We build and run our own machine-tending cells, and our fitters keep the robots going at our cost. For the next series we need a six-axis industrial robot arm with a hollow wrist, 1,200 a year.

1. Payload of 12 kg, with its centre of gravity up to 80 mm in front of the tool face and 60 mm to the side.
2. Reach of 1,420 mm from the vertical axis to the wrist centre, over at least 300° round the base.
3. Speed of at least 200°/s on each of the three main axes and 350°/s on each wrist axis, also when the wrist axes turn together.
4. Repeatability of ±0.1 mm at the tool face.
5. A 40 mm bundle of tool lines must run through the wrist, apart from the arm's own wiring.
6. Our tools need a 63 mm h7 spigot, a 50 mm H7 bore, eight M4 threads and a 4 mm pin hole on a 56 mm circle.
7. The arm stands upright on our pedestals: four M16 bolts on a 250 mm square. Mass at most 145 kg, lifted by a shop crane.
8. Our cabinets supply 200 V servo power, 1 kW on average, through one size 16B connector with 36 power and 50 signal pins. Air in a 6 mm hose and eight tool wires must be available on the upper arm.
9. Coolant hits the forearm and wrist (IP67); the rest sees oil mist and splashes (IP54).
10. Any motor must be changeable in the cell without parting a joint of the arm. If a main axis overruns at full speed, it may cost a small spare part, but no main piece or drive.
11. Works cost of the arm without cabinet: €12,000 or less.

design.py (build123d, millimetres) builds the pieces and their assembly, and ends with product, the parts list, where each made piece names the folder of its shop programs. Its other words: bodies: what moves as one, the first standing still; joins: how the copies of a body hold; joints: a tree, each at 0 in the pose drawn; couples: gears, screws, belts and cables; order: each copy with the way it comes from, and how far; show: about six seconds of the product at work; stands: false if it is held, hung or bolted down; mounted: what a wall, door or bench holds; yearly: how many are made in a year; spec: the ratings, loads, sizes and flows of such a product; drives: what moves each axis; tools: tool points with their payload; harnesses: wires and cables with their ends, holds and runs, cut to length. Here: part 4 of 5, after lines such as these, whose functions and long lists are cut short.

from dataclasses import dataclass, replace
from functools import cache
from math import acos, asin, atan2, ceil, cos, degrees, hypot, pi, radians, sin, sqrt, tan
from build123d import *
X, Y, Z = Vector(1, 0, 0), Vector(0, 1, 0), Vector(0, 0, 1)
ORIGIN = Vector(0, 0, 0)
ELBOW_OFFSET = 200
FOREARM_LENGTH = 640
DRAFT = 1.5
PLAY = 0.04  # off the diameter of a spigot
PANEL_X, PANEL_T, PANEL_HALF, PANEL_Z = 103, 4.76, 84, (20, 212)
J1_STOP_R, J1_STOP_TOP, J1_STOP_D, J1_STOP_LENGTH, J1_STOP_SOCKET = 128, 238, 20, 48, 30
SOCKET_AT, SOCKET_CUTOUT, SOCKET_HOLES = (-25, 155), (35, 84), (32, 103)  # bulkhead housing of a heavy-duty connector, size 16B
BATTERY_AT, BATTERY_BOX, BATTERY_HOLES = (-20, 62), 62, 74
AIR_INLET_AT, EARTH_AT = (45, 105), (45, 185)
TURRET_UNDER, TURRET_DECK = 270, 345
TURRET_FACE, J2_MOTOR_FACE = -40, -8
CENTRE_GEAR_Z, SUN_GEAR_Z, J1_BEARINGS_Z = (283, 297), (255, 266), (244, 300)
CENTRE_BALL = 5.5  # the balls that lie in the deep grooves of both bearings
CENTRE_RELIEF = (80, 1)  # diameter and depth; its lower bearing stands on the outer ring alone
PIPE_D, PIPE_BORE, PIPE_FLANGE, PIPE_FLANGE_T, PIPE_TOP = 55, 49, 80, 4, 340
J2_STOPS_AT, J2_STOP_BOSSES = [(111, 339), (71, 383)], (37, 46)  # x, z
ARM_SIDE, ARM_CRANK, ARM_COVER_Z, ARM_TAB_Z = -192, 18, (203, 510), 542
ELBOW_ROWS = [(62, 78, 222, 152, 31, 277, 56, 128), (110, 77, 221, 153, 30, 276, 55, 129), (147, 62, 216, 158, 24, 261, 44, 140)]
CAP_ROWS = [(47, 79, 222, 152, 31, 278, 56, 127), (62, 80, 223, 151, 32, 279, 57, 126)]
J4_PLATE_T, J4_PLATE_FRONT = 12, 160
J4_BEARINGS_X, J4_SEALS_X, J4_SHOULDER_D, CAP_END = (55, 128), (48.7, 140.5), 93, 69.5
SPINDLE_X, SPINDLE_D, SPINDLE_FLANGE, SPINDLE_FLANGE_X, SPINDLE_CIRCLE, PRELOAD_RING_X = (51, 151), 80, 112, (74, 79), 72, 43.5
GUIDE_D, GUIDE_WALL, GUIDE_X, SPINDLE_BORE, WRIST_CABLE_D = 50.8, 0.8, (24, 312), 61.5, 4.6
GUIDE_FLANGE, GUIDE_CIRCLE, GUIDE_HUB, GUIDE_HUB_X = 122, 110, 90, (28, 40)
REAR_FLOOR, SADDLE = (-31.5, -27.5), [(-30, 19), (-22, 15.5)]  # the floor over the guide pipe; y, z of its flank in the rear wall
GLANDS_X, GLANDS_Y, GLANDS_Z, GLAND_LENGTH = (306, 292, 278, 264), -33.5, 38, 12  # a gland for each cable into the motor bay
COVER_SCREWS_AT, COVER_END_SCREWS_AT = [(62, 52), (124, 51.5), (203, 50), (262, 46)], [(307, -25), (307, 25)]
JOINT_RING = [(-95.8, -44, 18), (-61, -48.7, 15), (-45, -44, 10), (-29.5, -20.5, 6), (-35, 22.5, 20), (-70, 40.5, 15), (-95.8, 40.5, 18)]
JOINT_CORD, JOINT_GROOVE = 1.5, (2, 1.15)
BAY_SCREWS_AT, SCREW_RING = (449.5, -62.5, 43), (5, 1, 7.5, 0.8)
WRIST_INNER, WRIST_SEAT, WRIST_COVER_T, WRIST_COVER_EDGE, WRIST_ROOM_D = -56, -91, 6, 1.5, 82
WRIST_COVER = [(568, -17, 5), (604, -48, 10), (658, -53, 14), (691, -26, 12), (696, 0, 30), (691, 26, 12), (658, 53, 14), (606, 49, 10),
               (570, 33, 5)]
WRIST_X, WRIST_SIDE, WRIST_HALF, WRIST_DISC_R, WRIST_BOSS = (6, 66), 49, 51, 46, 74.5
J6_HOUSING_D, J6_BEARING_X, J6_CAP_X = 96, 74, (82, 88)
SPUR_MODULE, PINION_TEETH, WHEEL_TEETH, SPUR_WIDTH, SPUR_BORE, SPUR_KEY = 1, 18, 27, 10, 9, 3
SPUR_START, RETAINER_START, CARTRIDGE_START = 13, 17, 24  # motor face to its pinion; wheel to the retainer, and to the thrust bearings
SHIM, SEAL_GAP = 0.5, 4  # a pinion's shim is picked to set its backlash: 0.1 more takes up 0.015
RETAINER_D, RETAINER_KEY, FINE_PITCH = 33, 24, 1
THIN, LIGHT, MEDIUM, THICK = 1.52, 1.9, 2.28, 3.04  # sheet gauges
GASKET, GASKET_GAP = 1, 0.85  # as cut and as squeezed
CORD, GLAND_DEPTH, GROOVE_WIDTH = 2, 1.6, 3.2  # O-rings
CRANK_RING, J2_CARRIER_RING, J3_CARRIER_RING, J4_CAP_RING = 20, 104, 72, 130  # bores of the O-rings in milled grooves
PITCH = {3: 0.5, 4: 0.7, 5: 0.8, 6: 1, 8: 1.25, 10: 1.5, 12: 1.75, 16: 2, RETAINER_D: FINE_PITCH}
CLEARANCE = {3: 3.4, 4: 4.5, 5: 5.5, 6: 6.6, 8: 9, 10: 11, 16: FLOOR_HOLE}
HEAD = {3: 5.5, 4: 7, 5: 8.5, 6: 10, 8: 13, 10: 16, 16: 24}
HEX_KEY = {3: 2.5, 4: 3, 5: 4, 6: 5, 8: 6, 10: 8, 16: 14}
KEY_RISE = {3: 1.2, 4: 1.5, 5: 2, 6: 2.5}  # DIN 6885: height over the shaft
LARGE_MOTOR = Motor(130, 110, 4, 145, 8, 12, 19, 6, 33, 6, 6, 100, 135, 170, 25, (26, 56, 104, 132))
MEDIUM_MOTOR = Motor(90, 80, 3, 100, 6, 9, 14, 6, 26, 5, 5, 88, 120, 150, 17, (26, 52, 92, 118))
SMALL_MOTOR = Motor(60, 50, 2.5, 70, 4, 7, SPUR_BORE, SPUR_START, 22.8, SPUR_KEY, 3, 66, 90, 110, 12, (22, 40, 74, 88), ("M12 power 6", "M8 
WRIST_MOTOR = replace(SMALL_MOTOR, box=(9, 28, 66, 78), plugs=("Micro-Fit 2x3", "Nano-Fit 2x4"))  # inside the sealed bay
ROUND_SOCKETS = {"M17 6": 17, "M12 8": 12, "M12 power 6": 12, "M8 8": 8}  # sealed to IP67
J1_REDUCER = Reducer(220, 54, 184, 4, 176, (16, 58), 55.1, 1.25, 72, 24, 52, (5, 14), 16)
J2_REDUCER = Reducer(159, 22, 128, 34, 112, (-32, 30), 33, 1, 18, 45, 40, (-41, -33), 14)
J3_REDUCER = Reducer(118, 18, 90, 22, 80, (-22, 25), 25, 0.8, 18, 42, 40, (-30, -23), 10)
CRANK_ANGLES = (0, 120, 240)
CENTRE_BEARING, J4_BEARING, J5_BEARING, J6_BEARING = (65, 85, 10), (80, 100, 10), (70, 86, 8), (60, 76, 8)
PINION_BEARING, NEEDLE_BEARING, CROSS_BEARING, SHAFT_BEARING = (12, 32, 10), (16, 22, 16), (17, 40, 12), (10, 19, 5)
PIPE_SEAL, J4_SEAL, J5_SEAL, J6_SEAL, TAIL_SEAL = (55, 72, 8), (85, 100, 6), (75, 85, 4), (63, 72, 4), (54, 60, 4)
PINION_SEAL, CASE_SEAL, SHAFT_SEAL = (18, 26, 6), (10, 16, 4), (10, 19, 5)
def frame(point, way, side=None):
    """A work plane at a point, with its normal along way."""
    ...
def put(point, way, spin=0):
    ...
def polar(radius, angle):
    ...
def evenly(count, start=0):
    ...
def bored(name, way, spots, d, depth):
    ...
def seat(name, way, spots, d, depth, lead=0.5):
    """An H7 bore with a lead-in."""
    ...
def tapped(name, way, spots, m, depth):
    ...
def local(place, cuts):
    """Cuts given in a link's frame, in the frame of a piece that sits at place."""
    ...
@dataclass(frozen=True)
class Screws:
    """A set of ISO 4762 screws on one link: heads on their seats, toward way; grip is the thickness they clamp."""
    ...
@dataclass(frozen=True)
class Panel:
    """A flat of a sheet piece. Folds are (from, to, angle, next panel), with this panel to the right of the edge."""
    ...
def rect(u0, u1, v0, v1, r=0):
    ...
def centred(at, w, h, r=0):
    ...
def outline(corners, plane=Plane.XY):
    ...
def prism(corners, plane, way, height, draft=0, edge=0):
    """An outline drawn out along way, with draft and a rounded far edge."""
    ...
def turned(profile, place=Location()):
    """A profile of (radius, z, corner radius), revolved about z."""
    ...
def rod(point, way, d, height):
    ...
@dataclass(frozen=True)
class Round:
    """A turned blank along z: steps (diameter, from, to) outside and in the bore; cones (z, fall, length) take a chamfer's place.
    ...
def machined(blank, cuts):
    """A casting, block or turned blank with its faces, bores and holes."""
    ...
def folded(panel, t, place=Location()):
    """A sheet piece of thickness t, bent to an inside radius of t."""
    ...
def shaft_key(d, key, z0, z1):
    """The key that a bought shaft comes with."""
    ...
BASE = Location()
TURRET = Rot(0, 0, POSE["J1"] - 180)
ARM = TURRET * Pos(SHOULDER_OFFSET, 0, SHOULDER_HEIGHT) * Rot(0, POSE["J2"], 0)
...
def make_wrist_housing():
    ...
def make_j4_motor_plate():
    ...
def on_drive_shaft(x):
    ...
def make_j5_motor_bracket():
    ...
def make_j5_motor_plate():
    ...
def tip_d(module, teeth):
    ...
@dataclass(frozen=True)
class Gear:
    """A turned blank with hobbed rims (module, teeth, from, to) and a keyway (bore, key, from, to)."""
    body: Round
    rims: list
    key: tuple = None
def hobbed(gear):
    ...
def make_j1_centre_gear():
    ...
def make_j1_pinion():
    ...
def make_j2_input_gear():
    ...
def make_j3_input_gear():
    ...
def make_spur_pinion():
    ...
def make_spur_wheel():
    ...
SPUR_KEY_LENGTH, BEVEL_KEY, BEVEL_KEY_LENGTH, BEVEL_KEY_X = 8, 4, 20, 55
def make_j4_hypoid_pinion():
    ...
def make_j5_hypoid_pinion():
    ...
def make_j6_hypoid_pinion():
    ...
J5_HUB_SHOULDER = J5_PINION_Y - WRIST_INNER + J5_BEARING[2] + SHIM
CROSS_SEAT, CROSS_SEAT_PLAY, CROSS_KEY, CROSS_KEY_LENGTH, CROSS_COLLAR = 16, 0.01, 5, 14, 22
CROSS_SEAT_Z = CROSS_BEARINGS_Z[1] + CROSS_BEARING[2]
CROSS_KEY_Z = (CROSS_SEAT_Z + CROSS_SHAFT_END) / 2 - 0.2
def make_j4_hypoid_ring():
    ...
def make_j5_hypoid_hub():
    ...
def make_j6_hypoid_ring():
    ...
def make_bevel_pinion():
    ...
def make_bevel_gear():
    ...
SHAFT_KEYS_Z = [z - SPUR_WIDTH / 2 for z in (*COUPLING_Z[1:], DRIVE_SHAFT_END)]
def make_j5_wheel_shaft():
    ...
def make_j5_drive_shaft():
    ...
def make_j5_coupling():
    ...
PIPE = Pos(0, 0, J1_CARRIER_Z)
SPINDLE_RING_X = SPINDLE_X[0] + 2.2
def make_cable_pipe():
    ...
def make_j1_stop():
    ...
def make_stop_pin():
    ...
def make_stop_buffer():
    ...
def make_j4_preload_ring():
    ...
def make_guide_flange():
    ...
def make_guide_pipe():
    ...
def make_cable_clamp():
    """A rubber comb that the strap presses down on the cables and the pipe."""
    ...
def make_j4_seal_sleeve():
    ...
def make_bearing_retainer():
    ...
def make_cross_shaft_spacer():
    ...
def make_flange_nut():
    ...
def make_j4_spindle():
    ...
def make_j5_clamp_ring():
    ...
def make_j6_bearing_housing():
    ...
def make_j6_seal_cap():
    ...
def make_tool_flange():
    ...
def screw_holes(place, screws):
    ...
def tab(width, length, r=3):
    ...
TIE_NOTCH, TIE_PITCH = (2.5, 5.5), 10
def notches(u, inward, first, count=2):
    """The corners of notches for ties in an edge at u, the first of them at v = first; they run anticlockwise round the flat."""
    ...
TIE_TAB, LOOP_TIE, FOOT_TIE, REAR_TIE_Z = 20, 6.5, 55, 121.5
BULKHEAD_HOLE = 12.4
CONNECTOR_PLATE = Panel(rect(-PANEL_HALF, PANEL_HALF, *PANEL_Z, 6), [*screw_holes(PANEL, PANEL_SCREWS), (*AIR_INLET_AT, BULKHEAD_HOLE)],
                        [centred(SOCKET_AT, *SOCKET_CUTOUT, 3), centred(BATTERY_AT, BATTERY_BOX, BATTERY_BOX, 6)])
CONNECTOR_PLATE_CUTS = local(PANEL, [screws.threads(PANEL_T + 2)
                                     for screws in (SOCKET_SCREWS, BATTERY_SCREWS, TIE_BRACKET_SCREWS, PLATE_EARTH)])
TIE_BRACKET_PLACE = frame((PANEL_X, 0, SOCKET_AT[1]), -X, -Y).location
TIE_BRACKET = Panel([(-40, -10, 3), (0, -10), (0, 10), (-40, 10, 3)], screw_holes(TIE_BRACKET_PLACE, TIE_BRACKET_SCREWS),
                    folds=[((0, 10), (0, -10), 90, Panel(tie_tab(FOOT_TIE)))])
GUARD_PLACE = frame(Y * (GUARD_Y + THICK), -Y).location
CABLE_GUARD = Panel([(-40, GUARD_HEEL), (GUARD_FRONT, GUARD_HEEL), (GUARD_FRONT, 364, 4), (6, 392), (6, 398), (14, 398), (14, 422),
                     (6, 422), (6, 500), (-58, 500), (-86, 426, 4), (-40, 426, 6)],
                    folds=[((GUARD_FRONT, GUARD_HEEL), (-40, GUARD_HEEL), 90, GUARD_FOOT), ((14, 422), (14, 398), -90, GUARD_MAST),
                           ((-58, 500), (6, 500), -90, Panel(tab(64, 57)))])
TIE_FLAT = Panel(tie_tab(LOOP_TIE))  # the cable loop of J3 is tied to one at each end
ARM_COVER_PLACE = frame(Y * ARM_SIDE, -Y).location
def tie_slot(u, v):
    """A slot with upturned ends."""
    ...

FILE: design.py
def arm_cover():
    (low, high), half = ARM_COVER_Z, 40
    lip = Panel(tab(2 * half - 4, 16), [(half - 2 + i * u, 9, 3.4) for u in (22, 30) for i in SIDES])
    crank = Panel([(0, 0), (2 * half, 0), (2 * half - 2, 56), (2, 56)], windows=[tie_slot(half, v) for v in (16, 44)],
                  folds=[((2, 56), (2 * half - 2, 56), 30, lip)])
    spare = [(arm_middle(z) + i * u, z, 6) for u, z in ((28, 228), (15, 252), (15, 470)) for i in SIDES]
    rear = arm_middle(high) - half
    corners = [(arm_middle(low) - half, low), (arm_middle(low) + half, low), (arm_middle(high) + half, high, 4),
               (rear + 50, high, 4), (rear + TIE_TAB, ARM_TAB_Z - 5, 4), (rear + TIE_TAB, ARM_TAB_Z), (rear, ARM_TAB_Z), (rear, high)]
    return Panel(corners, screw_holes(ARM_COVER_PLACE, ARM_COVER_SCREWS) + spare,
                 folds=[(corners[1], corners[0], 1 - ARM_CRANK, crank), (corners[6], corners[5], 120, TIE_FLAT)])


ARM_COVER = arm_cover()
ELBOW_COVER_X, ELBOW_COVER_Z, ELBOW_COVER_HALF, ELBOW_COVER_SLOPE = 109, (-75, -17), 60, 48
ELBOW_COVER_PLACE = frame(X * ELBOW_COVER_X, X, Y).location


def elbow_cover():
    (low, high), half, (c, s) = ELBOW_COVER_Z, ELBOW_COVER_HALF, polar(1, ELBOW_COVER_SLOPE)
    run = (J4_PLATE_FRONT - ELBOW_COVER_X - 3 * LIGHT * (1 - c)) / s
    lip_z, wing = high + 3 * LIGHT * s + run * c, 26
    lip = Panel(tab(2 * half + wing - 2, 12, 2), [(p.Y + half + wing - 2, p.Z - lip_z, CLEARANCE[4]) for p in ELBOW_COVER_SCREWS.at(0)])
    flap = Panel([(0, 0), (run - 6, 0), (run - 4, 42), (4, 42, 4), (-9, 6, 2), (0, 4)], windows=[centred((run / 2 - 4, 22), 50, 4, 1.9)],
                 folds=[((run - 4 - TIE_TAB, 42), (run - 4, 42), 105, TIE_FLAT)])
    slope = Panel([(0, 0), (2 * half, 0), (2 * half, run), (2 - wing, run), (-wing, run - 2), (-wing, 4), (0, 4)],
                  folds=[((-wing, 4), (-wing, run - 2), -90, flap), ((2 - wing, run), (2 * half, run), -ELBOW_COVER_SLOPE, lip)])
    cheek = Panel(tab(high - low - 8, 43))
    return Panel([(2 - half, low), (half - 2, low), (half, low + 2), (half, high), (-half, high), (-half, low + 2)],
                 folds=[((-half, high), (half, high), ELBOW_COVER_SLOPE, slope),
                        ((half - 2, low), (2 - half, low), -90, Panel(tab(2 * half - 4, 43))),
                        ((-half, low + 2), (-half, high - 6), -90, cheek), ((half, high - 6), (half, low + 2), -90, cheek)])


ELBOW_COVER = elbow_cover()
REAR_PLATE_PLACE = frame(X * CAP_ROWS[0][0], -X, -Y).location
REAR_PLATE = Panel([(50 + TIE_NOTCH[0], CAP_ROWS[0][7], 2), *notches(50, 1, REAR_TIE_Z, 1)[2:], (50, 104, 4), (72, 104, 4),
                    *notches(72, -1, REAR_TIE_Z, 1), (72, 142, 4), *octagon(*CAP_ROWS[0][1:])[1:]],
                   [(0, ELBOW_OFFSET, GUIDE_FLANGE + 1), *screw_holes(REAR_PLATE_PLACE, J4_CAP_SCREWS)])
CABLE_STRAP = Panel(centred((0, 0), 48, 11, 3), screw_holes(STRAP_PLACE, STRAP_SCREWS))
OUTLET_PLACE = Pos(0, 0, SHELF_TOP)
OUTLET_BRACKET = Panel([(-24, 0, 3), (42, 0, 3), (42, OUTLETS_Y - THIN), (-24, OUTLETS_Y - THIN)], screw_holes(OUTLET_PLACE, OUTLET_SCREWS),
                       folds=[((-24, OUTLETS_Y - THIN), (42, OUTLETS_Y - THIN), 90,
                               Panel(tab(66, 30), [(x + 24, OUTLETS_Z - SHELF_TOP - 2 * THIN, BULKHEAD_HOLE) for x in OUTLETS_X]))])
# Spreads the load of the J3 carrier screws over the aluminium web
J3_CLAMP_PLACE = put(Y * (J3_CARRIER_Y + J3_WEB), Y)
J3_CLAMP_HOLES = screw_holes(J3_CLAMP_PLACE, J3_CARRIER_SCREWS)
J3_CLAMP_PLATE = Panel(inset([(u, v, 0) for u, v, _ in J3_CLAMP_HOLES], -9), [(0, 0, 28), *J3_CLAMP_HOLES])


def make_connector_plate():
    return machined(folded(CONNECTOR_PLATE, PANEL_T), CONNECTOR_PLATE_CUTS)


def make_base_cable_bracket():
    return folded(TIE_BRACKET, THICK)


def make_cable_guard():
    return folded(CABLE_GUARD, THICK)


def make_arm_cover():
    return folded(ARM_COVER, MEDIUM)


def make_elbow_cover():
    return folded(ELBOW_COVER, LIGHT)


def make_j4_rear_plate():
    return folded(REAR_PLATE, THIN)


def make_cable_strap():
    return folded(CABLE_STRAP, THICK)


def make_outlet_bracket():
    return folded(OUTLET_BRACKET, THIN)


def make_j3_clamp_plate():
    return folded(J3_CLAMP_PLATE, PANEL_T)


# ---------------------------------------------------------------- gaskets
WRIST_GASKET_PLACE = frame(Y * (WRIST_SEAT + GASKET), -Y).location
WRIST_GASKET = Panel(WRIST_COVER, [*screw_holes(WRIST_GASKET_PLACE, WRIST_COVER_SCREWS), (FOREARM_LENGTH, 0, WRIST_ROOM_D)])
BASE_GASKET = Panel(CONNECTOR_PLATE.corners, screw_holes(PANEL, PANEL_SCREWS) + screw_holes(PANEL, SOCKET_SCREWS)[2:], [BASE_WINDOW])
FOREARM_GASKET_PLACE = SEAM.offset(-GASKET).location
# Along the seam and to the side: the outer and the inner edge of the bay's wall
SEAM_EDGE = [(8, 56.3, 1), (20, 57, 20), (124, 56.2, 20), (250, 52.5, 20), (290, 48.2, 20), (311, 43, 1)]
SEAM_WINDOW = [(14.5, 52, 2), (240, 48, 10), (290, 42, 10), (302.5, 38.5, 2)]


def forearm_gasket():
    both = lambda edge: [*((u, -v, r) for u, v, r in edge), *edge[::-1]]
    ears = [(u + along, v + out, 2) for u, v in COVER_SCREWS_AT for along, out in ((-8, -0.3), (-3, -5), (3, -5), (8, -0.3))]
    holes = [*screw_holes(FOREARM_GASKET_PLACE, COVER_SCREWS), *screw_holes(FOREARM_GASKET_PLACE, COVER_END_SCREWS)]
    return Panel(both(SEAM_EDGE), holes, [both(sorted(SEAM_WINDOW + ears))])


FOREARM_GASKET = forearm_gasket()


def make_forearm_gasket():
    return folded(FOREARM_GASKET, GASKET)


def make_wrist_gasket():
    return folded(WRIST_GASKET, GASKET)


def make_base_gasket():
    return folded(BASE_GASKET, GASKET)


# ---------------------------------------------------------------- bought servo motors: face at z = 0, shaft toward -z
def gland(spigot):
    """The groove of the O-ring round a spigot."""
    return turned(rect(spigot / 2 + 0.7, spigot / 2 + 3.3, 0, GLAND_DEPTH))


def motor_section(motor):
    half, clear = motor.square / 2 - 0.5, (motor.circle - HEAD[motor.screw] - 2) / sqrt(2)
    return [(*tuple(Vector(*p).rotate(Axis.Z, a))[:2], 2) for a in evenly(4) for p in ((half, clear - half), (clear - half, half))]


def motor_inside(motor):
    """Diameters of stator, rotor and bearings; where the stack starts and ends; the bearings' width."""
    return round(0.86 * motor.square), round(0.48 * motor.square), 2 * motor.journal, motor.flange + 4, motor.stator_end - motor.flange - 4, motor.flange - 2


def make_motor_frame(motor):
    stator, _, race, _, _, wide = motor_inside(motor)
    with BuildPart() as housing:
        extrude(outline(centred((0, 0), motor.square, motor.square, motor.square / 9)), motor.flange, dir=Z)
        extrude(outline(motor_section(motor)), motor.stator_end, dir=Z)
        add(Round([(motor.spigot - PLAY, -motor.spigot_h, 1)]).blank())
        for d, z0, z1 in ((motor.journal + 0.1, -5, motor.stator_end), (race, 2, motor.stator_end - 2),
                          (stator, 2 + wide, motor.stator_end - 2 - wide)):
            add(rod(Z * z0, Z, d, z1 - z0), mode=Mode.SUBTRACT)
        add(gland(motor.spigot), mode=Mode.SUBTRACT)
        with PolarLocations(motor.circle / 2, 4, 45):
            Hole(CLEARANCE[motor.screw] / 2)
    return housing.part


def make_motor_stator(motor):
    stator, rotor, _, z0, z1, _ = motor_inside(motor)
    return Round([(stator - 8, z0 - 3, z0 + 4), (stator, z0 + 4, z1 - 4), (stator - 8, z1 - 4, z1 + 3)], [(rotor + 1, z0 - 3, z1 + 3)],
                 1.5).blank()


def make_motor_bearing(motor):
    _, _, race, _, _, wide = motor_inside(motor)
    return Round([(race, 0, wide)], [(motor.journal + 0.06, 0, wide)]).blank()


def draw_thread(motor):
    return tapped("draw screw", -Z, [Z * -motor.shaft_end], motor.draw, 3.5 * motor.draw)


def make_motor_rotor(motor):
    _, rotor, _, z0, z1, wide = motor_inside(motor)
    first, last = 2.05 + wide, motor.stator_end - 2.05 - wide
    with BuildPart() as shaft:
        add(Round([(motor.shaft - 0.02, -motor.shaft_end, -motor.shoulder), (motor.journal, -motor.shoulder, first),
                   (motor.journal + 4, first, z0 + 4), (rotor, z0 + 4, z1 - 4),
                   (motor.journal + 4, z1 - 4, last), (motor.journal, last, motor.stator_end + 2),
                   (rotor + 10, motor.stator_end + 2, motor.stator_end + 6),
                   (8, motor.stator_end + 6, motor.brake_end + 6), (rotor - 4, motor.brake_end + 6, motor.brake_end + 7.5)]).blank())
        add(shaft_key(motor.shaft, motor.key, 1 - motor.shaft_end, -motor.shoulder - 1))
    return machined(shaft.part, [draw_thread(motor)])


def motor_sockets(motor):
    """Mouths of the power and the encoder socket, and the way their plugs come out."""
    high, wide, z0, z1 = motor.box
    end, way = (z1, Z) if motor is WRIST_MOTOR else (z0, -Z)
    return [Vector(motor.square / 2 + high / 2, i * wide / 4, end) for i in SIDES], way


def make_motor_brake(motor):
    rotor, (high, wide, z0, z1), (mouths, way) = motor_inside(motor)[1], motor.box, motor_sockets(motor)
    with BuildPart() as brake:
        extrude(outline(motor_section(motor), Plane.XY.offset(motor.stator_end)), motor.brake_end - motor.stator_end, dir=Z)
        extrude(outline(rect(0, motor.square / 2 + high, -wide / 2, wide / 2, 2), Plane.XY.offset(z0)), z1 - z0, dir=Z)
        add([rod(Z * motor.stator_end, Z, rotor + 12, 6.3), rod(Z * (motor.stator_end + 6.3), Z, 10, 40)], mode=Mode.SUBTRACT)
        for mouth, plug in zip(mouths, motor.plugs):
            add(turned(rect(2, ROUND_SOCKETS[plug] / 2, 0, 11), put(mouth, -way)) if plug in ROUND_SOCKETS
                else prism(centred((0, 0), 7.2, 11.4), frame(mouth, way), -way, 7), mode=Mode.SUBTRACT)
    return brake.part


def make_motor_encoder(motor):
    size, high = 0.42 * motor.square, motor.length - motor.brake_end
    with BuildPart() as cap:
        add(prism([(*polar(size, a), 6) for a in evenly(8, 22.5)], Plane.XY.offset(motor.brake_end), Z, high, 4, 2.5))
        add(rod(Z * motor.brake_end, Z, motor_inside(motor)[1] + 2, high / 2), mode=Mode.SUBTRACT)
    return cap.part


# ---------------------------------------------------------------- bought cycloidal reducers
def pin_ring(unit, play=0):
    """The ring of the case that the carrier's main bearings hold between them."""
    return turned(rect(unit.carrier / 2 - 4 - play, unit.carrier / 2 + 1, unit.carrier_z[0] + 8 - play, unit.flange - 12 + play))


def reducer_seal(unit):
    return unit.carrier, unit.carrier + 10, 5


CASE_CUTS = {J1_REDUCER: local(J1_UNIT, [J1_CASE_SCREWS.threads(), J1_CASE_DOWEL.holes(1)]),
             J2_REDUCER: local(J2_CASE, J2_CASE_SCREWS.holes(sunk=6)), J3_REDUCER: local(J3_CASE, J3_CASE_SCREWS.holes(sunk=5))}
CARRIER_CUTS = {J1_REDUCER: local(J1_UNIT, [J1_CARRIER_SCREWS.threads(), PIPE_SCREWS.threads(), J1_CARRIER_DOWEL.holes(1),
                                            seat("centre gear bearing", Z, [Z * (J1_BEARINGS_Z[0] + CENTRE_BEARING[2])],
                                                 *CENTRE_BEARING[1:]),
                                            bored("relief for its inner ring", Z, [Z * J1_BEARINGS_Z[0]], *CENTRE_RELIEF)]),
                J2_REDUCER: local(J2_CARRIER, [J2_CARRIER_SCREWS.threads(), J2_DOWEL.holes(1)]),
                J3_REDUCER: local(J3_CARRIER, [J3_CARRIER_SCREWS.threads(), J3_DOWEL.holes(1)])}


def make_reducer_case(unit):
    bore, mouth = unit.carrier + 0.1, unit.flange - reducer_seal(unit)[2]
    rooms = [(2 * unit.crank_r + tip_d(unit.module, unit.planet) + 2, -unit.pilot_h, unit.carrier_z[0] - 1),
             (bore, unit.carrier_z[0] - 1, mouth)] if unit is J1_REDUCER else [(bore, -unit.pilot_h, mouth)]
    with BuildPart() as case:
        add(Round([(unit.pilot - PLAY, -unit.pilot_h, 0), (unit.case, 0, unit.flange)],
                  [*rooms, (reducer_seal(unit)[1], mouth, unit.flange)], 0.5).blank())
        add(pin_ring(unit))
        add(gland(unit.pilot), mode=Mode.SUBTRACT)
    return machined(case.part, CASE_CUTS[unit])


def eccentrics_z(unit):
    return unit.carrier_z[0] + 8, unit.carrier_z[0] + 24


def make_reducer_carrier(unit):
    (z0, z1), (e0, e1) = unit.carrier_z, eccentrics_z(unit)
    with BuildPart() as carrier:
        add(Round([(unit.carrier - PLAY, z0, z1)], [(unit.bore, z0, z1)], 0.5).blank())
        add(pin_ring(unit, 0.05), mode=Mode.SUBTRACT)
        room = turned([(0, z0), (unit.crank / 2, z0), (unit.crank / 2, e0 - 0.05), (unit.crank / 2 + 3, e0 - 0.05),
                       (unit.crank / 2 + 3, e1 + 0.05), (unit.crank / 2, e1 + 0.05), (unit.crank / 2, z1), (0, z1)])
        with PolarLocations(unit.crank_r, len(CRANK_ANGLES)):
            add(room, mode=Mode.SUBTRACT)
        if unit is J1_REDUCER:
            add(Pos(0, 0, z1 - GLAND_DEPTH) * gland(PIPE_D), mode=Mode.SUBTRACT)
    return machined(carrier.part, CARRIER_CUTS[unit])


def make_reducer_crank(unit):
    (g0, g1), (e0, e1) = unit.gears_z, eccentrics_z(unit)
    with BuildPart() as crank:
        add(hobbed(Gear(Round([(unit.crank - 2, g0 - 2, g0), (tip_d(unit.module, unit.planet), g0, g1),
                               (unit.crank - 0.06, g1, unit.carrier_z[1] - 6)]), [(unit.module, unit.planet, g0, g1)])))
        add([rod((i, 0, (e0 + e1) / 2), Z * i, unit.crank + 3, (e1 - e0) / 2) for i in SIDES])
    return crank.part


# ---------------------------------------------------------------- standard parts
def race_d(size):
    return size[0] + 0.32 * (size[1] - size[0])


def make_inner_ring(size):
    return Round([(race_d(size), 0, size[2])], [(size[0], 0, size[2])], 0.2).blank()


def make_outer_ring(size):
    return Round([(size[1], 0, size[2])], [(race_d(size) + 0.1, 0, size[2])], 0.3).blank()


def centre_race(ring, ball, mode):
    bore, outside, wide = CENTRE_BEARING
    with BuildPart() as race:
        add(ring)
        with Locations((0, 0, wide / 2)):
            Torus((bore + outside) / 4, ball / 2, mode=mode)
    return race.part


def make_centre_bearing_inner():
    return centre_race(make_inner_ring(CENTRE_BEARING), CENTRE_BALL, Mode.ADD)


def make_centre_bearing_outer():
    return centre_race(make_outer_ring(CENTRE_BEARING), CENTRE_BALL + 0.1, Mode.SUBTRACT)


def make_needle_bearing():
    bore, outside, wide = NEEDLE_BEARING
    return Round([(outside, 0, wide)], [(bore + PLAY, 0, wide)], 0.6).blank()


def make_lip_seal(size):
    shaft, bore, wide = size[0] / 2, size[1] / 2, size[2]
    return turned([(shaft + 0.5, 0), (bore, 0), (bore, wide - 0.8), (bore - 0.4, wide), (bore - 1, wide), (bore - 1, 1.2), (shaft + 1.3, 1.2),
                   (shaft + 1.3, wide - 0.5), (shaft + 0.4, wide - 0.5), (shaft - 0.15, wide - 1.5)])


def make_o_ring(bore, cord):
    with BuildPart() as ring:
        Torus((bore + cord) / 2, cord / 2)
    return ring.part


def make_joint_ring():
    """An O-ring as it lies in the groove of the wrist face."""
    path = outline(JOINT_RING).wire()
    with BuildPart() as ring:
        with BuildSketch(Plane(origin=path @ 0, z_dir=path % 0)):
            Circle(JOINT_CORD / 2)
        sweep(path=path)
    return ring.part


def hexagon(across_flats, z0, z1):
    return prism([polar(across_flats / sqrt(3), a) for a in evenly(6)], Plane.XY.offset(z0), Z, z1 - z0)


@cache
def make_screw(m, length):
    tip, head = min(0.12 * m, 0.6), HEAD[m] / 2
    with BuildPart() as screw:
        add(turned([(0, -length), (m / 2 - tip, -length), (m / 2, tip - length), (m / 2, 0), (head, 0), (head, 0.9 * m),
                    (head - 0.09 * m, m), (0, m)]))
        add(hexagon(HEX_KEY[m], 0.45 * m, m), mode=Mode.SUBTRACT)
    return screw.part


def make_dowel(d, length):
    return Round([(d, 0, length)], edge=d / 10).blank()


def make_key(width, length):
    return prism(centred((0, 0), length - 0.1, width, width / 2 - 0.01), frame(ORIGIN, X), X, width)


def make_washer(bore, d, t=1):
    return turned(rect(bore / 2, d / 2, 0, t))

SHIMS = {"Pinion": (12.1, 18), "Cross": (17.1, 24), "Bevel": (60.1, 65), "J4": (J4_SHOULDER_D, 99.8), "J5 ring": (70.1, 74), "J6 ring": (16.1, 24)}


def make_shim(name):
    return make_washer(*SHIMS[name], SHIM)


PINION_NUT = (18, 6)  # across flats, and height


def make_pinion_nut():
    flats, high = PINION_NUT
    with BuildPart() as nut:
        add(hexagon(flats, 0, high))
        add(Round([(flats + 4, 0, high)], [(PINION_BEARING[0], 0, high)], cones=[(z, 2.4, 1.4) for z in (0, high)]).blank(), mode=Mode.INTERSECT)
    return nut.part


def make_wear_sleeve():
    return turned(rect(WRIST_BOSS / 2 - 0.11, J5_SEAL[0] / 2, 0, 6.4))


def make_plug(m, length):
    with BuildPart() as plug:
        add(Round([(m, -length, 0)]).blank())
        add(hexagon(m / 2, -0.6 * length, 0), mode=Mode.SUBTRACT)
    return plug.part


def make_breather():
    with BuildPart() as breather:
        add(turned([(0, -8), (5, -8), (5, 0), (7, 0), (7, 8, 2), (0, 8)]))
        add(hexagon(14, 0, 4))
    return breather.part


def make_sight_glass():
    return Round([(12, -4.5, 0), (20, 0, 1.5)]).blank()


def make_eyebolt():
    with BuildPart() as eyebolt:
        add(turned([(0, -13), (4, -13), (4, 0), (10, 0), (9, 4), (5, 7), (0, 7)]))
        with Locations(Plane.XZ.shift_origin((0, 0, 19))):
            Torus(14, 4)
    return eyebolt.part


def make_bulkhead(bore):
    """A fitting with a thread M12 x 1 that a nut holds in a panel."""
    with BuildPart() as fitting:
        add(Round([(12, -12, 0), (13, 0, 14)], [(bore, -12, 14)]).blank())
        add(hexagon(17, 0, 5))
        Hole(bore / 2)
    return fitting.part


def make_thin_nut():
    with BuildPart() as nut:
        add(hexagon(17, 0, 4))
        Hole(6)
    return nut.part


SOCKET_BODY, SOCKET_FLANGE, INSERT, PLUG_LENGTH = (43, 93, 27), 113, (34, 41.5), 65
LATCH_Y, LATCH_PIN, LATCH_Z = 24, 6, (-11, 8)  # the pins on socket and plug, from the face where these meet


def latch_pins(z):
    return [rod((i * 20, j * LATCH_Y, z), X * i, LATCH_PIN, 5) for i in SIDES for j in SIDES]


def make_base_socket():
    wide, long, high = SOCKET_BODY
    with BuildPart() as socket:
        extrude(outline(centred((0, 0), wide, SOCKET_FLANGE, 4)), SOCKET_SCREWS.grip, dir=Z)
        extrude(outline(centred((0, 0), wide, long, 4)), high, dir=Z)
        extrude(outline(centred((0, 0), INSERT[0], 2 * INSERT[1], 3)), high, dir=Z, mode=Mode.SUBTRACT)
        with GridLocations(*SOCKET_HOLES, 2, 2):
            Hole(CLEARANCE[4] / 2)
        add(latch_pins(high + LATCH_Z[0]))
    return socket.part


def make_socket_lever():
    """A stirrup that hooks over a pair of pins on the socket and a pair on the plug."""
    half, end, (low, high) = SOCKET_BODY[0] / 2 + 0.2, SOCKET_BODY[1] / 2 + 2, LATCH_Z
    with BuildPart() as lever:
        add(prism([(LATCH_Y - 5, low - 6, 2), (LATCH_Y + 8, low - 6, 5), (end + 3, 4, 3), (end + 3, high + 10, 2), (LATCH_Y - 5, high + 6, 2)],
                  Plane.YZ.offset(-half - 2.5), X, 2 * half + 5))
        add(prism(rect(-half, half, 0, end), Plane.XY.offset(-30), Z, 60), mode=Mode.SUBTRACT)
        add([prism(centred((LATCH_Y - 7, z), 20, LATCH_PIN, 2.9), Plane.YZ.offset(-30), X, 60) for z in LATCH_Z], mode=Mode.SUBTRACT)
    return lever.part


def make_socket_insert():
    return prism(centred((0, 0), *INSERT, 3), Plane.XY.offset(-8), Z, SOCKET_BODY[2] + 8)


def make_cable_plug():
    section = lambda z, w, h: outline(centred((0, 0), w, h, 5), Plane.XY.offset(z))
    with BuildPart() as hood:
        loft([section(0, *SOCKET_BODY[:2]), section(30, 42.6, 88), section(PLUG_LENGTH, 38, 68)], ruled=True)
        add(latch_pins(LATCH_Z[1]))
    return hood.part


def make_plug_gland():
    with BuildPart() as nut:
        add(turned([(0, 0), (12, 0), (12, 20, 3), (0, 20)]))
        add([hexagon(26, 0, 4), hexagon(26, 9, 16)])
    return nut.part


CELL = (26, 50)  # size C


def make_battery_box():
    with BuildPart() as box:
        extrude(outline(centred((0, 0), BATTERY_HOLES + 12, BATTERY_BOX + 8, 6)), 3, dir=Z)
        extrude(outline(centred((0, 0), BATTERY_BOX - 0.6, BATTERY_BOX - 0.6, 8)), CELL[1], dir=-Z)
        with Locations(Z * 3), GridLocations(CELL[0] + 2, CELL[0] + 2, 2, 2):
            Hole(CELL[0] / 2 + 0.2, CELL[1])
        with GridLocations(BATTERY_HOLES, 0, 2, 1):
            Hole(CLEARANCE[4] / 2)
    return box.part


def make_battery_lid():
    with BuildPart() as lid:
        extrude(outline(centred((0, 0), BATTERY_HOLES + 12, BATTERY_BOX + 8, 6)), 3, dir=Z)
        add(prism(centred((0, 0), BATTERY_BOX, BATTERY_BOX, 8), Plane.XY, Z, 8, DRAFT, 2))
        with GridLocations(BATTERY_HOLES, 0, 2, 1):
            Hole(CLEARANCE[4] / 2)
    return lid.part


def make_cell():
    return Round([(CELL[0], 0, CELL[1] - 1.5), (7, CELL[1] - 1.5, CELL[1])]).blank()


GLAND_THREAD = REAR_FLOOR[1] - GLANDS_Y


def make_cable_gland():
    """A gland M8 whose cap nut closes a rubber insert on the cable's jacket."""
    with BuildPart() as body:
        add(Round([(8, -GLAND_THREAD, 0), (10, 0, GLAND_LENGTH)], edge=0.6).blank())
        add([hexagon(11, 0, 3), hexagon(11, 5, 10)])
        Hole(WRIST_CABLE_D / 2)
    return body.part


# ---------------------------------------------------------------- assembly
def copies(piece, places):
    return [place * piece for place in places]


def screws(m, length):
    return [LINKS[s.link] * Plane(origin=seat, z_dir=s.way).location * make_screw(m, length)
            for s in SCREWS if (s.m, s.length) == (m, length) for seat in s.at(0)]


def dowels(d, length):
    return copies(make_dowel(d, length), [LINKS[s.link] * put(Vector(spot) - s.way * s.reach(1), s.way) for s in DOWELS if s.d == d
                                          for spot in s.spots])


def up(place, z):
    return place * Pos(0, 0, z)


def on_shaft(rotor, motor):
    return up(LINKS[rotor], -motor.shoulder) * FLIP


def under(screw):
    return LINKS[screw.link] * put(screw.at(-screw.grip)[0], screw.way)


def key_at(place, d, key, z):
    return place * Pos(d / 2 + KEY_RISE[key] - key, 0, z)


LARGE_MOTORS, MEDIUM_MOTORS = [TURRET * J1_MOTOR, TURRET * J2_MOTOR], [ELBOW * J3_MOTOR]
SMALL_MOTORS, WRIST_MOTORS = [ELBOW * J4_MOTOR], [FOREARM * J5_MOTOR, FOREARM * J6_MOTOR]
CASES = [TURRET * J1_UNIT, ARM * J2_CASE, ARM * J3_CASE]
SPINDLE, WRIST_AXIS, FLANGE_AXIS, J4_BORE = FOREARM * ALONG_X, WRIST * ALONG_X, FLANGE * ALONG_X, ELBOW * put(on_j4(0), X)
CENTRE_BEARINGS = [Pos(0, 0, z) for z in J1_BEARINGS_Z]
J4_BEARINGS = [up(J4_BORE, x) for x in J4_BEARINGS_X]
PINION_BEARINGS = [up(LINKS[link], CARTRIDGE_START + z) for link in PINIONS for z in (0, PINION_BEARING[2])]
NEEDLE_BEARINGS = [up(LINKS[link], gears.needle) for link, gears in HYPOIDS.items()]
CROSS_BEARINGS = [up(LINKS["cross shaft"], z) for z in CROSS_BEARINGS_Z]
STOPS = [*(TURRET * put((x, TURRET_FACE, z), -Y) for x, z in J2_STOPS_AT), ARM * put(J3_STOP_AT, Y)]
DRAIN_PLUGS = [TURRET * put(TURRET_PLUG_AT, -Y), TURRET * put(DECK_PLUG_AT, Z), ELBOW * put(J3_PLUG_AT, -Z),
               *(ELBOW * put(at, Y) for at in (*J4_PLUGS_AT, SPUR_PLUG_AT)), FOREARM * put(WRIST_PLUG_AT, Z), FOREARM * put(CASE_PLUG_AT, -Y)]
OIL_PLUGS = [*(FOREARM * put(at - Y * 0.5, -Y) for at in WRIST_PLUGS[:3]), FOREARM * put(Vector(FOREARM_PLUG_AT) - Z, -Z)]
SHAFT_BEARINGS = [up(LINKS["drive shaft"], z) for z in SHAFT_BEARINGS_Z]
SPUR_PINIONS = [*(on_shaft(rotor, SMALL_MOTOR) for rotor in WRIST_ROTORS), up(LINKS["drive shaft"], DRIVE_SHAFT_END - SPUR_WIDTH)]
SPUR_WHEELS = [LINKS[link] for link in PINIONS]
SPUR_KEYS = [*(up(place, SPUR_WIDTH / 2) for place in SPUR_WHEELS), *(up(LINKS["drive shaft"], z) for z in SHAFT_KEYS_Z)]
GEAR_WASHERS = [*(up(place, SPUR_WIDTH) for place in SPUR_PINIONS), *(up(place, -1) for place in SPUR_WHEELS)]
SOCKET, BATTERIES, AIR_INLET = (PANEL * Pos(*at, PANEL_T) for at in (SOCKET_AT, BATTERY_AT, AIR_INLET_AT))
OUTLETS = [ELBOW * put((x, OUTLETS_Y + THIN, OUTLETS_Z), Y) for x in OUTLETS_X]
INSERTS = [SOCKET * Pos(0, i * INSERT[1] / 2) for i in SIDES]
GLANDS = [SOCKET * Pos(0, i * 17, SOCKET_BODY[2] + PLUG_LENGTH) for i in SIDES]


def motor_bearings(motor, places):
    return copies(make_motor_bearing(motor), [up(place, z) for place in places for z in (2, motor.stator_end - motor.flange)])


def o_rings(spigot, places):
    return copies(make_o_ring(spigot + CORD, CORD), [up(place, GLAND_DEPTH / 2) for place in places])


def case_seal(unit, case):
    return up(case, unit.flange) * FLIP * make_lip_seal(reducer_seal(unit))


if __name__ == "__main__":
    assembly = Compound(children=[
        BASE * make_base(),  # Base-1
        TURRET * make_turret(),  # Turret-1
        TURRET * make_motor_hood(),  # Motor hood-1
        ARM * make_lower_arm(),  # Lower arm-1
        ELBOW * make_elbow_casing(),  # Elbow casing-1
        ELBOW * make_j4_cap(),  # J4 cap-1
        FOREARM * make_forearm(),  # Forearm-1
        FOREARM * make_forearm_cover(),  # Forearm cover-1
        FOREARM * make_wrist_arm(),  # Wrist arm-1
        FOREARM * make_wrist_cover(),  # Wrist cover-1
        WRIST * make_wrist_housing(),  # Wrist housing-1
        ELBOW * make_j4_motor_plate(),  # J4 motor plate-1
        FOREARM * make_j5_motor_bracket(),  # J5 motor bracket-1
        FOREARM * make_j5_motor_plate(),  # J5 motor plate-1
        CENTRE_GEAR * make_j1_centre_gear(),  # J1 centre gear-1
        on_shaft("J1 rotor", LARGE_MOTOR) * make_j1_pinion(),  # J1 pinion-1
        on_shaft("J2 rotor", LARGE_MOTOR) * make_j2_input_gear(),  # J2 input gear-1
        on_shaft("J3 rotor", MEDIUM_MOTOR) * make_j3_input_gear(),  # J3 input gear-1
        *copies(make_spur_pinion(), SPUR_PINIONS),  # Spur pinion
        *copies(make_spur_wheel(), SPUR_WHEELS),  # Spur wheel
        LINKS["J4 pinion"] * make_j4_hypoid_pinion(),  # J4 hypoid pinion-1
        LINKS["J5 pinion"] * make_j5_hypoid_pinion(),  # J5 hypoid pinion-1
        LINKS["J6 pinion"] * make_j6_hypoid_pinion(),  # J6 hypoid pinion-1
        FOREARM * J4_RING * make_j4_hypoid_ring(),  # J4 hypoid ring-1
        WRIST * J5_RING * make_j5_hypoid_hub(),  # J5 hypoid hub-1
        WRIST * J6_RING * make_j6_hypoid_ring(),  # J6 hypoid ring-1
        LINKS["cross shaft"] * make_bevel_pinion(),  # Bevel pinion-1
        FLANGE_AXIS * make_bevel_gear(),  # Bevel gear-1
        LINKS["cross shaft"] * make_cross_shaft_spacer(),  # Cross shaft spacer-1
        LINKS["drive shaft"] * make_j5_wheel_shaft(),  # J5 wheel shaft-1
        LINKS["drive shaft"] * make_j5_coupling(),  # J5 coupling-1
        LINKS["drive shaft"] * make_j5_drive_shaft(),  # J5 drive shaft-1
        PIPE * make_cable_pipe(),  # Cable pipe-1
        TURRET * put((-J1_STOP_R, 0, TURRET_UNDER), -Z) * make_j1_stop(),  # J1 stop-1
        *copies(make_stop_pin(), STOPS),  # Stop pin
        *copies(make_stop_buffer(), STOPS),  # Stop buffer
        SPINDLE * make_j4_spindle(),  # J4 spindle-1
        SPINDLE * make_j4_preload_ring(),  # J4 preload ring-1
        SPINDLE * make_j4_seal_sleeve(),  # J4 seal sleeve-1
        ELBOW * GUIDE * make_guide_flange(),  # Guide flange-1
        ELBOW * GUIDE * make_guide_pipe(),  # Guide pipe-1
        ELBOW * GUIDE * make_cable_clamp(),  # Cable clamp-1
        ELBOW * STRAP_PLACE * make_cable_strap(),  # Cable strap-1
        FOREARM * J5_CLAMP * make_j5_clamp_ring(),  # J5 clamp ring-1
        WRIST_AXIS * make_j6_bearing_housing(),  # J6 bearing housing-1
        WRIST_AXIS * make_j6_seal_cap(),  # J6 seal cap-1
        FLANGE_AXIS * make_tool_flange(),  # Tool flange-1
        FLANGE_AXIS * make_flange_nut(),  # Flange nut-1
        *copies(make_bearing_retainer(), [LINKS[link] for link in PINIONS]),  # Bearing retainer
        PANEL * make_connector_plate(),  # Connector plate-1
        TIE_BRACKET_PLACE * make_base_cable_bracket(),  # Base cable bracket-1
        TURRET * GUARD_PLACE * make_cable_guard(),  # Cable guard-1
        ARM * ARM_COVER_PLACE * make_arm_cover(),  # Arm cover-1
        ELBOW * ELBOW_COVER_PLACE * make_elbow_cover(),  # Elbow cover-1
        ELBOW * REAR_PLATE_PLACE * make_j4_rear_plate(),  # J4 rear plate-1
        ELBOW * OUTLET_PLACE * make_outlet_bracket(),  # Outlet bracket-1
        ELBOW * J3_CLAMP_PLACE * make_j3_clamp_plate(),  # J3 clamp plate-1
        FOREARM * FOREARM_GASKET_PLACE * make_forearm_gasket(),  # Forearm gasket-1
        FOREARM * WRIST_GASKET_PLACE * make_wrist_gasket(),  # Wrist gasket-1
        up(PANEL, -GASKET) * make_base_gasket(),  # Base gasket-1
        *copies(make_motor_frame(LARGE_MOTOR), LARGE_MOTORS),  # Large motor frame
        *copies(make_motor_stator(LARGE_MOTOR), LARGE_MOTORS),  # Large motor stator
        *copies(make_motor_brake(LARGE_MOTOR), LARGE_MOTORS),  # Large motor brake
        *copies(make_motor_encoder(LARGE_MOTOR), LARGE_MOTORS),  # Large motor encoder
        *motor_bearings(LARGE_MOTOR, LARGE_MOTORS),  # Large motor bearing
        *copies(make_motor_rotor(LARGE_MOTOR), [LINKS["J1 rotor"], LINKS["J2 rotor"]]),  # Large motor rotor
        *copies(make_motor_frame(MEDIUM_MOTOR), MEDIUM_MOTORS),  # Medium motor frame
        *copies(make_motor_stator(MEDIUM_MOTOR), MEDIUM_MOTORS),  # Medium motor stator
        *copies(make_motor_brake(MEDIUM_MOTOR), MEDIUM_MOTORS),  # Medium motor brake
        *copies(make_motor_encoder(MEDIUM_MOTOR), MEDIUM_MOTORS),  # Medium motor encoder
        *motor_bearings(MEDIUM_MOTOR, MEDIUM_MOTORS),  # Medium motor bearing
        *copies(make_motor_rotor(MEDIUM_MOTOR), [LINKS["J3 rotor"]]),  # Medium motor rotor
        *copies(make_motor_frame(SMALL_MOTOR), SMALL_MOTORS),  # Small motor frame
        *copies(make_motor_stator(SMALL_MOTOR), SMALL_MOTORS),  # Small motor stator
        *copies(make_motor_brake(SMALL_MOTOR), SMALL_MOTORS),  # Small motor brake
        *copies(make_motor_encoder(SMALL_MOTOR), SMALL_MOTORS),  # Small motor encoder
        *motor_bearings(SMALL_MOTOR, SMALL_MOTORS),  # Small motor bearing
        *copies(make_motor_rotor(SMALL_MOTOR), [LINKS["J4 rotor"]]),  # Small motor rotor
        *copies(make_motor_frame(WRIST_MOTOR), WRIST_MOTORS),  # Wrist motor frame
        *copies(make_motor_stator(WRIST_MOTOR), WRIST_MOTORS),  # Wrist motor stator
        *copies(make_motor_brake(WRIST_MOTOR), WRIST_MOTORS),  # Wrist motor brake
        *copies(make_motor_encoder(WRIST_MOTOR), WRIST_MOTORS),  # Wrist motor encoder
        *motor_bearings(WRIST_MOTOR, WRIST_MOTORS),  # Wrist motor bearing
        *copies(make_motor_rotor(WRIST_MOTOR), [LINKS["J5 rotor"], LINKS["J6 rotor"]]),  # Wrist motor rotor
        CASES[0] * make_reducer_case(J1_REDUCER),  # J1 reducer case-1
        J1_UNIT * make_reducer_carrier(J1_REDUCER),  # J1 reducer carrier-1
        *copies(make_reducer_crank(J1_REDUCER), J1_CRANKS),  # J1 reducer crank
        case_seal(J1_REDUCER, CASES[0]),  # J1 reducer seal-1
        CASES[1] * make_reducer_case(J2_REDUCER),  # J2 reducer case-1
        TURRET * J2_CARRIER * make_reducer_carrier(J2_REDUCER),  # J2 reducer carrier-1
        *copies(make_reducer_crank(J2_REDUCER), [TURRET * place for place in J2_CRANKS]),  # J2 reducer crank
        case_seal(J2_REDUCER, CASES[1]),  # J2 reducer seal-1
        CASES[2] * make_reducer_case(J3_REDUCER),  # J3 reducer case-1
        ELBOW * J3_CARRIER * make_reducer_carrier(J3_REDUCER),  # J3 reducer carrier-1
        *copies(make_reducer_crank(J3_REDUCER), [ELBOW * place for place in J3_CRANKS]),  # J3 reducer crank
        case_seal(J3_REDUCER, CASES[2]),  # J3 reducer seal-1
        *copies(make_centre_bearing_inner(), CENTRE_BEARINGS),  # Centre bearing inner
        *copies(make_centre_bearing_outer(), CENTRE_BEARINGS),  # Centre bearing outer
        *copies(make_inner_ring(J4_BEARING), J4_BEARINGS),  # J4 bearing inner
        *copies(make_outer_ring(J4_BEARING), J4_BEARINGS),  # J4 bearing outer
        FOREARM * J5_CLAMP * FLIP * make_inner_ring(J5_BEARING),  # J5 bearing inner-1
        FOREARM * J5_CLAMP * FLIP * make_outer_ring(J5_BEARING),  # J5 bearing outer-1
        up(WRIST_AXIS, J6_BEARING_X) * make_inner_ring(J6_BEARING),  # J6 bearing inner-1
        up(WRIST_AXIS, J6_BEARING_X) * make_outer_ring(J6_BEARING),  # J6 bearing outer-1
        *copies(make_inner_ring(PINION_BEARING), PINION_BEARINGS),  # Pinion bearing inner
        *copies(make_outer_ring(PINION_BEARING), PINION_BEARINGS),  # Pinion bearing outer
        *copies(make_needle_bearing(), NEEDLE_BEARINGS),  # Needle bearing
        *copies(make_inner_ring(CROSS_BEARING), CROSS_BEARINGS),  # Cross bearing inner
        *copies(make_outer_ring(CROSS_BEARING), CROSS_BEARINGS),  # Cross bearing outer
        *copies(make_inner_ring(SHAFT_BEARING), SHAFT_BEARINGS),  # Shaft bearing inner
        *copies(make_outer_ring(SHAFT_BEARING), SHAFT_BEARINGS),  # Shaft bearing outer
        up(TURRET, J1_BEARINGS_Z[1] + CENTRE_BEARING[2] + PIPE_SEAL[2] + 2) * FLIP * make_lip_seal(PIPE_SEAL),  # Pipe seal-1
        *copies(make_lip_seal(J4_SEAL), [up(J4_BORE, J4_SEALS_X[0]), up(J4_BORE, J4_SEALS_X[1] + J4_SEAL[2]) * FLIP]),  # J4 seal
        up(FOREARM * J5_CLAMP, 1.5 + J5_SEAL[2]) * FLIP * make_lip_seal(J5_SEAL),  # J5 seal-1
        up(WRIST_AXIS, J6_CAP_X[1] - 1.5) * FLIP * make_lip_seal(J6_SEAL),  # J6 seal-1
        up(WRIST_AXIS, 9.5) * make_lip_seal(TAIL_SEAL),  # Tail seal-1
        *copies(make_lip_seal(PINION_SEAL), [up(place, -SEAL_GAP - PINION_SEAL[2]) for place in NEEDLE_BEARINGS]),  # Pinion seal
        FOREARM * put(on_drive_shaft(BRACKET_X[1]), -X) * make_lip_seal(CASE_SEAL),  # Gear case seal-1
        FOREARM * put(on_drive_shaft(GEAR_ROOM_X - SHAFT_SEAL[2]), X) * make_lip_seal(SHAFT_SEAL),  # Shaft seal-1
        WRIST * put(Y * -WRIST_SIDE, -Y) * make_wear_sleeve(),  # J5 wear sleeve-1
        *copies(make_pinion_nut(), [up(LINKS[link], CARTRIDGE_START - PINION_NUT[1]) for link in PINIONS]),  # Pinion nut
        *copies(make_shim("Pinion"), [up(LINKS[link], CARTRIDGE_END) for link in PINIONS]),  # Pinion shim
        up(CROSS_BEARINGS[0], -SHIM) * make_shim("Cross"),  # Cross shim-1
        up(FLANGE_AXIS, J6_BEARING_X - SHIM) * make_shim("Bevel"),  # Bevel shim-1
        *copies(make_shim("J4"), [up(J4_BEARINGS[0], J4_BEARING[2]), up(J4_BEARINGS[1], -SHIM)]),  # J4 shim
        up(WRIST * J5_RING, J5_HUB_SHOULDER - SHIM) * make_shim("J5 ring"),  # J5 ring shim-1
        up(LINKS["cross shaft"], CROSS_SEAT_Z) * make_shim("J6 ring"),  # J6 ring shim-1
        *copies(make_washer(5.3, 10), [under(screw) for screw in EARTH_SCREWS]),  # Earth washer
        *o_rings(CRANK_RING - CORD, [put(mouth, -Z) for mouth in CRANK_MOUTHS]),  # O-ring 20
        *o_rings(PIPE_D, [PIPE]),  # O-ring 57
        *o_rings(J2_CARRIER_RING - CORD, [TURRET * put(on_j2(J2_CARRIER_Y), Y)]),  # O-ring 104
        *o_rings(J3_CARRIER_RING - CORD, [ELBOW * put(Y * J3_CARRIER_Y, Y)]),  # O-ring 72
        *o_rings(LARGE_MOTOR.spigot, LARGE_MOTORS),  # O-ring 112
        *o_rings(MEDIUM_MOTOR.spigot, MEDIUM_MOTORS),  # O-ring 82
        *o_rings(SMALL_MOTOR.spigot, SMALL_MOTORS + WRIST_MOTORS),  # O-ring 52
        *o_rings(J1_REDUCER.pilot, CASES[:1]),  # O-ring 186
        *o_rings(J2_REDUCER.pilot, [CASES[1], up(J4_BORE, ELBOW_ROWS[0][0])]),  # O-ring 130
        *o_rings(J3_REDUCER.pilot, CASES[2:]),  # O-ring 92
        FOREARM * frame(FRONT - X * JOINT_GROOVE[1] / 2, X, Y).location * make_joint_ring(),  # Wrist arm O-ring-1
        *copies(make_o_ring(*SCREW_RING[:2]), [FOREARM * put(s, X) for s in BAY_SCREWS.at(SCREW_RING[3] / 2 - BAY_SCREWS.grip)]),  # O-ring 5
        up(SPINDLE, SPINDLE_RING_X) * make_o_ring(SPINDLE_D, JOINT_CORD),  # O-ring 80-1
        *copies(make_key(SPUR_KEY, SPUR_KEY_LENGTH), [key_at(place, SPUR_BORE, SPUR_KEY, 0) for place in SPUR_KEYS]),  # Spur key
        key_at(FLANGE_AXIS, J6_BEARING[0], BEVEL_KEY, BEVEL_KEY_X) * make_key(BEVEL_KEY, BEVEL_KEY_LENGTH),  # Bevel key-1
        *copies(make_washer(3.2, 12), GEAR_WASHERS),  # Gear washer
        key_at(LINKS["cross shaft"], CROSS_SEAT, CROSS_KEY, CROSS_KEY_Z) * make_key(CROSS_KEY, CROSS_KEY_LENGTH),  # Ring key-1
        up(LINKS["cross shaft"], CROSS_SHAFT_END) * make_washer(6.4, 22, 2),  # Ring washer-1
        *copies(make_plug(12, 10), [ARM * put(Vector(at) - Y, -Y) for at in ARM_PLUGS_AT]),  # Grease plug
        *copies(make_plug(10, 8), DRAIN_PLUGS),  # Drain plug
        *copies(make_plug(8, 6), OIL_PLUGS),  # Oil plug
        FOREARM * put(WRIST_PLUGS[3], -Y) * make_plug(8, 6),  # Blind plug-1
        ELBOW * put(BREATHER_AT, Z) * make_breather(),  # Breather-1
        FOREARM * put(SIGHT_GLASS + Y, -Y) * make_sight_glass(),  # Sight glass-1
        *copies(make_eyebolt(), [TURRET * put(at, Z, 45) for at in EYEBOLTS_AT]),  # Eyebolt
        SOCKET * make_base_socket(),  # Base socket-1
        INSERTS[0] * make_socket_insert(),  # Power insert-1
        INSERTS[1] * make_socket_insert(),  # Signal insert-1
        *copies(make_socket_lever(), [up(SOCKET, SOCKET_BODY[2]) * Rot(0, 0, a) for a in evenly(2)]),  # Socket lever
        up(SOCKET, SOCKET_BODY[2]) * make_cable_plug(),  # Cable plug-1
        *copies(make_plug_gland(), GLANDS),  # Plug gland
        BATTERIES * make_battery_box(),  # Battery box-1
        up(BATTERIES, 3) * make_battery_lid(),  # Battery lid-1
        *copies(make_cell(), [up(BATTERIES, 3 - CELL[1]) * place for place in GridLocations(CELL[0] + 2, CELL[0] + 2, 2, 2)]),  # Cell
        *copies(make_bulkhead(6), [AIR_INLET, OUTLETS[1]]),  # Air union
        OUTLETS[0] * make_bulkhead(8),  # Tool socket-1
        *copies(make_thin_nut(), [up(AIR_INLET, -PANEL_T) * FLIP, *(up(place, -THIN) * FLIP for place in OUTLETS)]),  # Panel nut
        *copies(make_cable_gland(), [FOREARM * put(at, -Y) for at in GLANDS_AT]),  # Cable gland
        *dowels(6, 12),  # Dowel 6x12
        *dowels(4, 10),  # Dowel 4x10
        *screws(3, 10),  # Screw M3x10
        *screws(3, 25),  # Screw M3x25
        *screws(4, 8),  # Screw M4x8
        *screws(4, 10),  # Screw M4x10
        *screws(4, 12),  # Screw M4x12
        *screws(4, 14),  # Screw M4x14
        *screws(4, 16),  # Screw M4x16
        *screws(4, 25),  # Screw M4x25
        *screws(4, 45),  # Screw M4x45
        *screws(5, 6),  # Screw M5x6
        *screws(5, 8),  # Screw M5x8
        *screws(5, 10),  # Screw M5x10
        *screws(5, 12),  # Screw M5x12
        *screws(5, 16),  # Screw M5x16
        *screws(5, 20),  # Screw M5x20
        *screws(5, 25),  # Screw M5x25
        *screws(5, 30),  # Screw M5x30
        *screws(5, 45),  # Screw M5x45
        *screws(5, 100),  # Screw M5x100
        *screws(5, 110),  # Screw M5x110
        *screws(6, 12),  # Screw M6x12
        *screws(6, 20),  # Screw M6x20
        *screws(6, 30),  # Screw M6x30
        *screws(6, 35),  # Screw M6x35
        *screws(6, 40),  # Screw M6x40
        *screws(6, 80),  # Screw M6x80
        *screws(8, 25),  # Screw M8x25
        *screws(8, 55),  # Screw M8x55
        *screws(10, 30),  # Screw M10x30
        *screws(10, 35),  # Screw M10x35
    ])


# ---------------------------------------------------------------- product
YELLOW, GREY, BLACK = "#e3c419 paint", "#565c63 paint", "black paint"

GEAR_STEEL, SHAFT_STEEL, CAST_ALUMINIUM, SHEET_STEEL = "case-hardening steel 16MnCr5", "alloy steel 42CrMo4", "aluminium A356", "structural steel S355"
MADE = {
    "Base": ("ductile iron", GREY), "Turret": ("ductile iron", YELLOW), "Motor hood": ("ABS", "#e3c419 plastic"),
    "Lower arm": ("ductile iron", YELLOW),
    **{name: (CAST_ALUMINIUM, YELLOW) for name in ("Elbow casing", "J4 cap", "Forearm", "Forearm cover", "Wrist arm", "Wrist housing")},
    "Wrist cover": ("aluminium 6061-T6", YELLOW), "J4 motor plate": ("aluminium 6061-T6", BLACK),
    **{name: ("aluminium 6061-T6", "aluminium") for name in ("J5 motor bracket", "J5 motor plate")},
    **{name: (GEAR_STEEL, "steel")
       for name in ("J1 centre gear", "J1 pinion", "J2 input gear", "J3 input gear", "Spur pinion", "Spur wheel", "J4 hypoid pinion",
                    "J5 hypoid pinion", "J6 hypoid pinion", "J4 hypoid ring", "J5 hypoid hub", "J6 hypoid ring", "Bevel pinion", "Bevel gear",
                    "J5 wheel shaft")},
    **{name: (SHAFT_STEEL, "steel") for name in ("J5 drive shaft", "J5 coupling", "J4 spindle", "J4 preload ring", "J4 seal sleeve")},
    "Tool flange": (SHAFT_STEEL, "blackened steel"),
    **{name: ("steel C45", "blackened steel")
       for name in ("Cable pipe", "J1 stop", "Stop pin", "J6 bearing housing", "J6 seal cap", "Bearing retainer", "Flange nut")},
    "Cross shaft spacer": ("steel C45", "steel"),
    "J5 clamp ring": ("steel C45", YELLOW),
    **{name: (SHEET_STEEL, YELLOW) for name in ("Cable guard", "Arm cover", "Elbow cover", "Outlet bracket")},
    "Connector plate": (SHEET_STEEL, BLACK), "J4 rear plate": (SHEET_STEEL, BLACK), "Base cable bracket": (SHEET_STEEL, "zinc steel"),
    "J3 clamp plate": ("wear steel 450 HB", "steel"), "Cable strap": (SHEET_STEEL, "zinc steel"),
    "Guide flange": ("aluminium 6061-T6", BLACK), "Guide pipe": ("stainless steel 304", "stainless steel"),
    **{name: ("rubber NBR", "black rubber") for name in ("Wrist gasket", "Base gasket", "Forearm gasket", "Stop buffer", "Cable clamp")},
}


def numbered(name, *numbers):
    return [f"{name}-{n}" for n in numbers]


def named(fasteners):
    """The copies of a set of screws or dowels."""
    title = lambda s: f"Screw M{s.m}x{s.length}" if isinstance(s, Screws) else f"Dowel {s.d}x{s.length}"
    count = lambda s: len(s.seats if isinstance(s, Screws) else s.spots)
    like = [s for s in SCREWS + DOWELS if title(s) == title(fasteners)]
    first = sum(count(s) for s in like[:like.index(fasteners)]) + 1
    return numbered(title(fasteners), *range(first, first + count(fasteners)))


def female(cuts):
    return [{"male": False, "d": c.d, "pitch": PITCH[c.d], "from": s, "to": s - c.way * c.depth} for c in cuts if c.kind == "tap"
            for s in c.spots]


def fine_thread(is_male, d, z0, z1):
    return [{"male": is_male, "d": d, "pitch": FINE_PITCH, "from": Z * z0, "to": Z * z1}]


def male(d, length, pitch=None):
    return [{"male": True, "d": d, "pitch": pitch or PITCH[d], "from": ORIGIN, "to": Z * -length}]


def bought(name, finish, grams, threads=None, material="steel"):
    return {"bought": name, "finish": finish, "material": material, "grams": grams, **({"threads": threads} if threads else {})}


def motor_pieces(size, motor, name, grams):
    parts = (("frame", BLACK, 0.2, "aluminium"), ("stator", "copper", 0.39, "copper"), ("rotor", "steel", 0.19, "steel"),
             ("bearing", "steel", 0.01, "steel"),
             ("brake", BLACK, 0.17, "steel"), ("encoder", "#c4202c plastic", 0.03, "PBT-GF30"))
    threads = {"rotor": female([draw_thread(motor)])}
    return {f"{size} motor {part}": bought(name, finish, round(share * grams), threads.get(part), material)
            for part, finish, share, material in parts}


def motor_copies(size, n, rotor=False):
    return [f"{size} motor {part}-{n}"
            for part in ("frame", "stator", "brake", "encoder", *["rotor"] * rotor)] + numbered(f"{size} motor bearing", 2 * n - 1, 2 * n)


def reducer_pieces(axis, unit, name, grams):
    return {f"{axis} reducer case": bought(name, BLACK, round(0.49 * grams), female(CASE_CUTS[unit])),
            f"{axis} reducer carrier": bought(name, "steel", round(0.475 * grams), female(CARRIER_CUTS[unit])),
            f"{axis} reducer crank": bought(name, "steel", round(0.011 * grams)),
            f"{axis} reducer seal": bought(name, "#4a2620 rubber", 20, material="rubber FKM")}


def reducer_copies(axis):
    return [f"{axis} reducer {part}-1" for part in ("case", "carrier", "seal")] + numbered(f"{axis} reducer crank", 1, 2, 3)


def bearing_pieces(title, name, grams=None):
    return {f"{title} bearing {ring}": bought(name, "steel", round(share * grams)) if grams else {"bought": name}
            for ring, share in (("inner", 0.35), ("outer", 0.65))}


def bearing(title, n):
    return [f"{title} bearing inner-{n}", f"{title} bearing outer-{n}"]


CONNECTOR = "heavy-duty modular connector size 16B, power insert 36 pins 400 V 10 A, signal insert 50 pins 50 V 4 A, with hood and two glands"
SMALL_SERVO = "AC servo motor 60 mm, 200 V 400 W, 1.2 N m, up to 6000 rpm, with brake and absolute encoder"
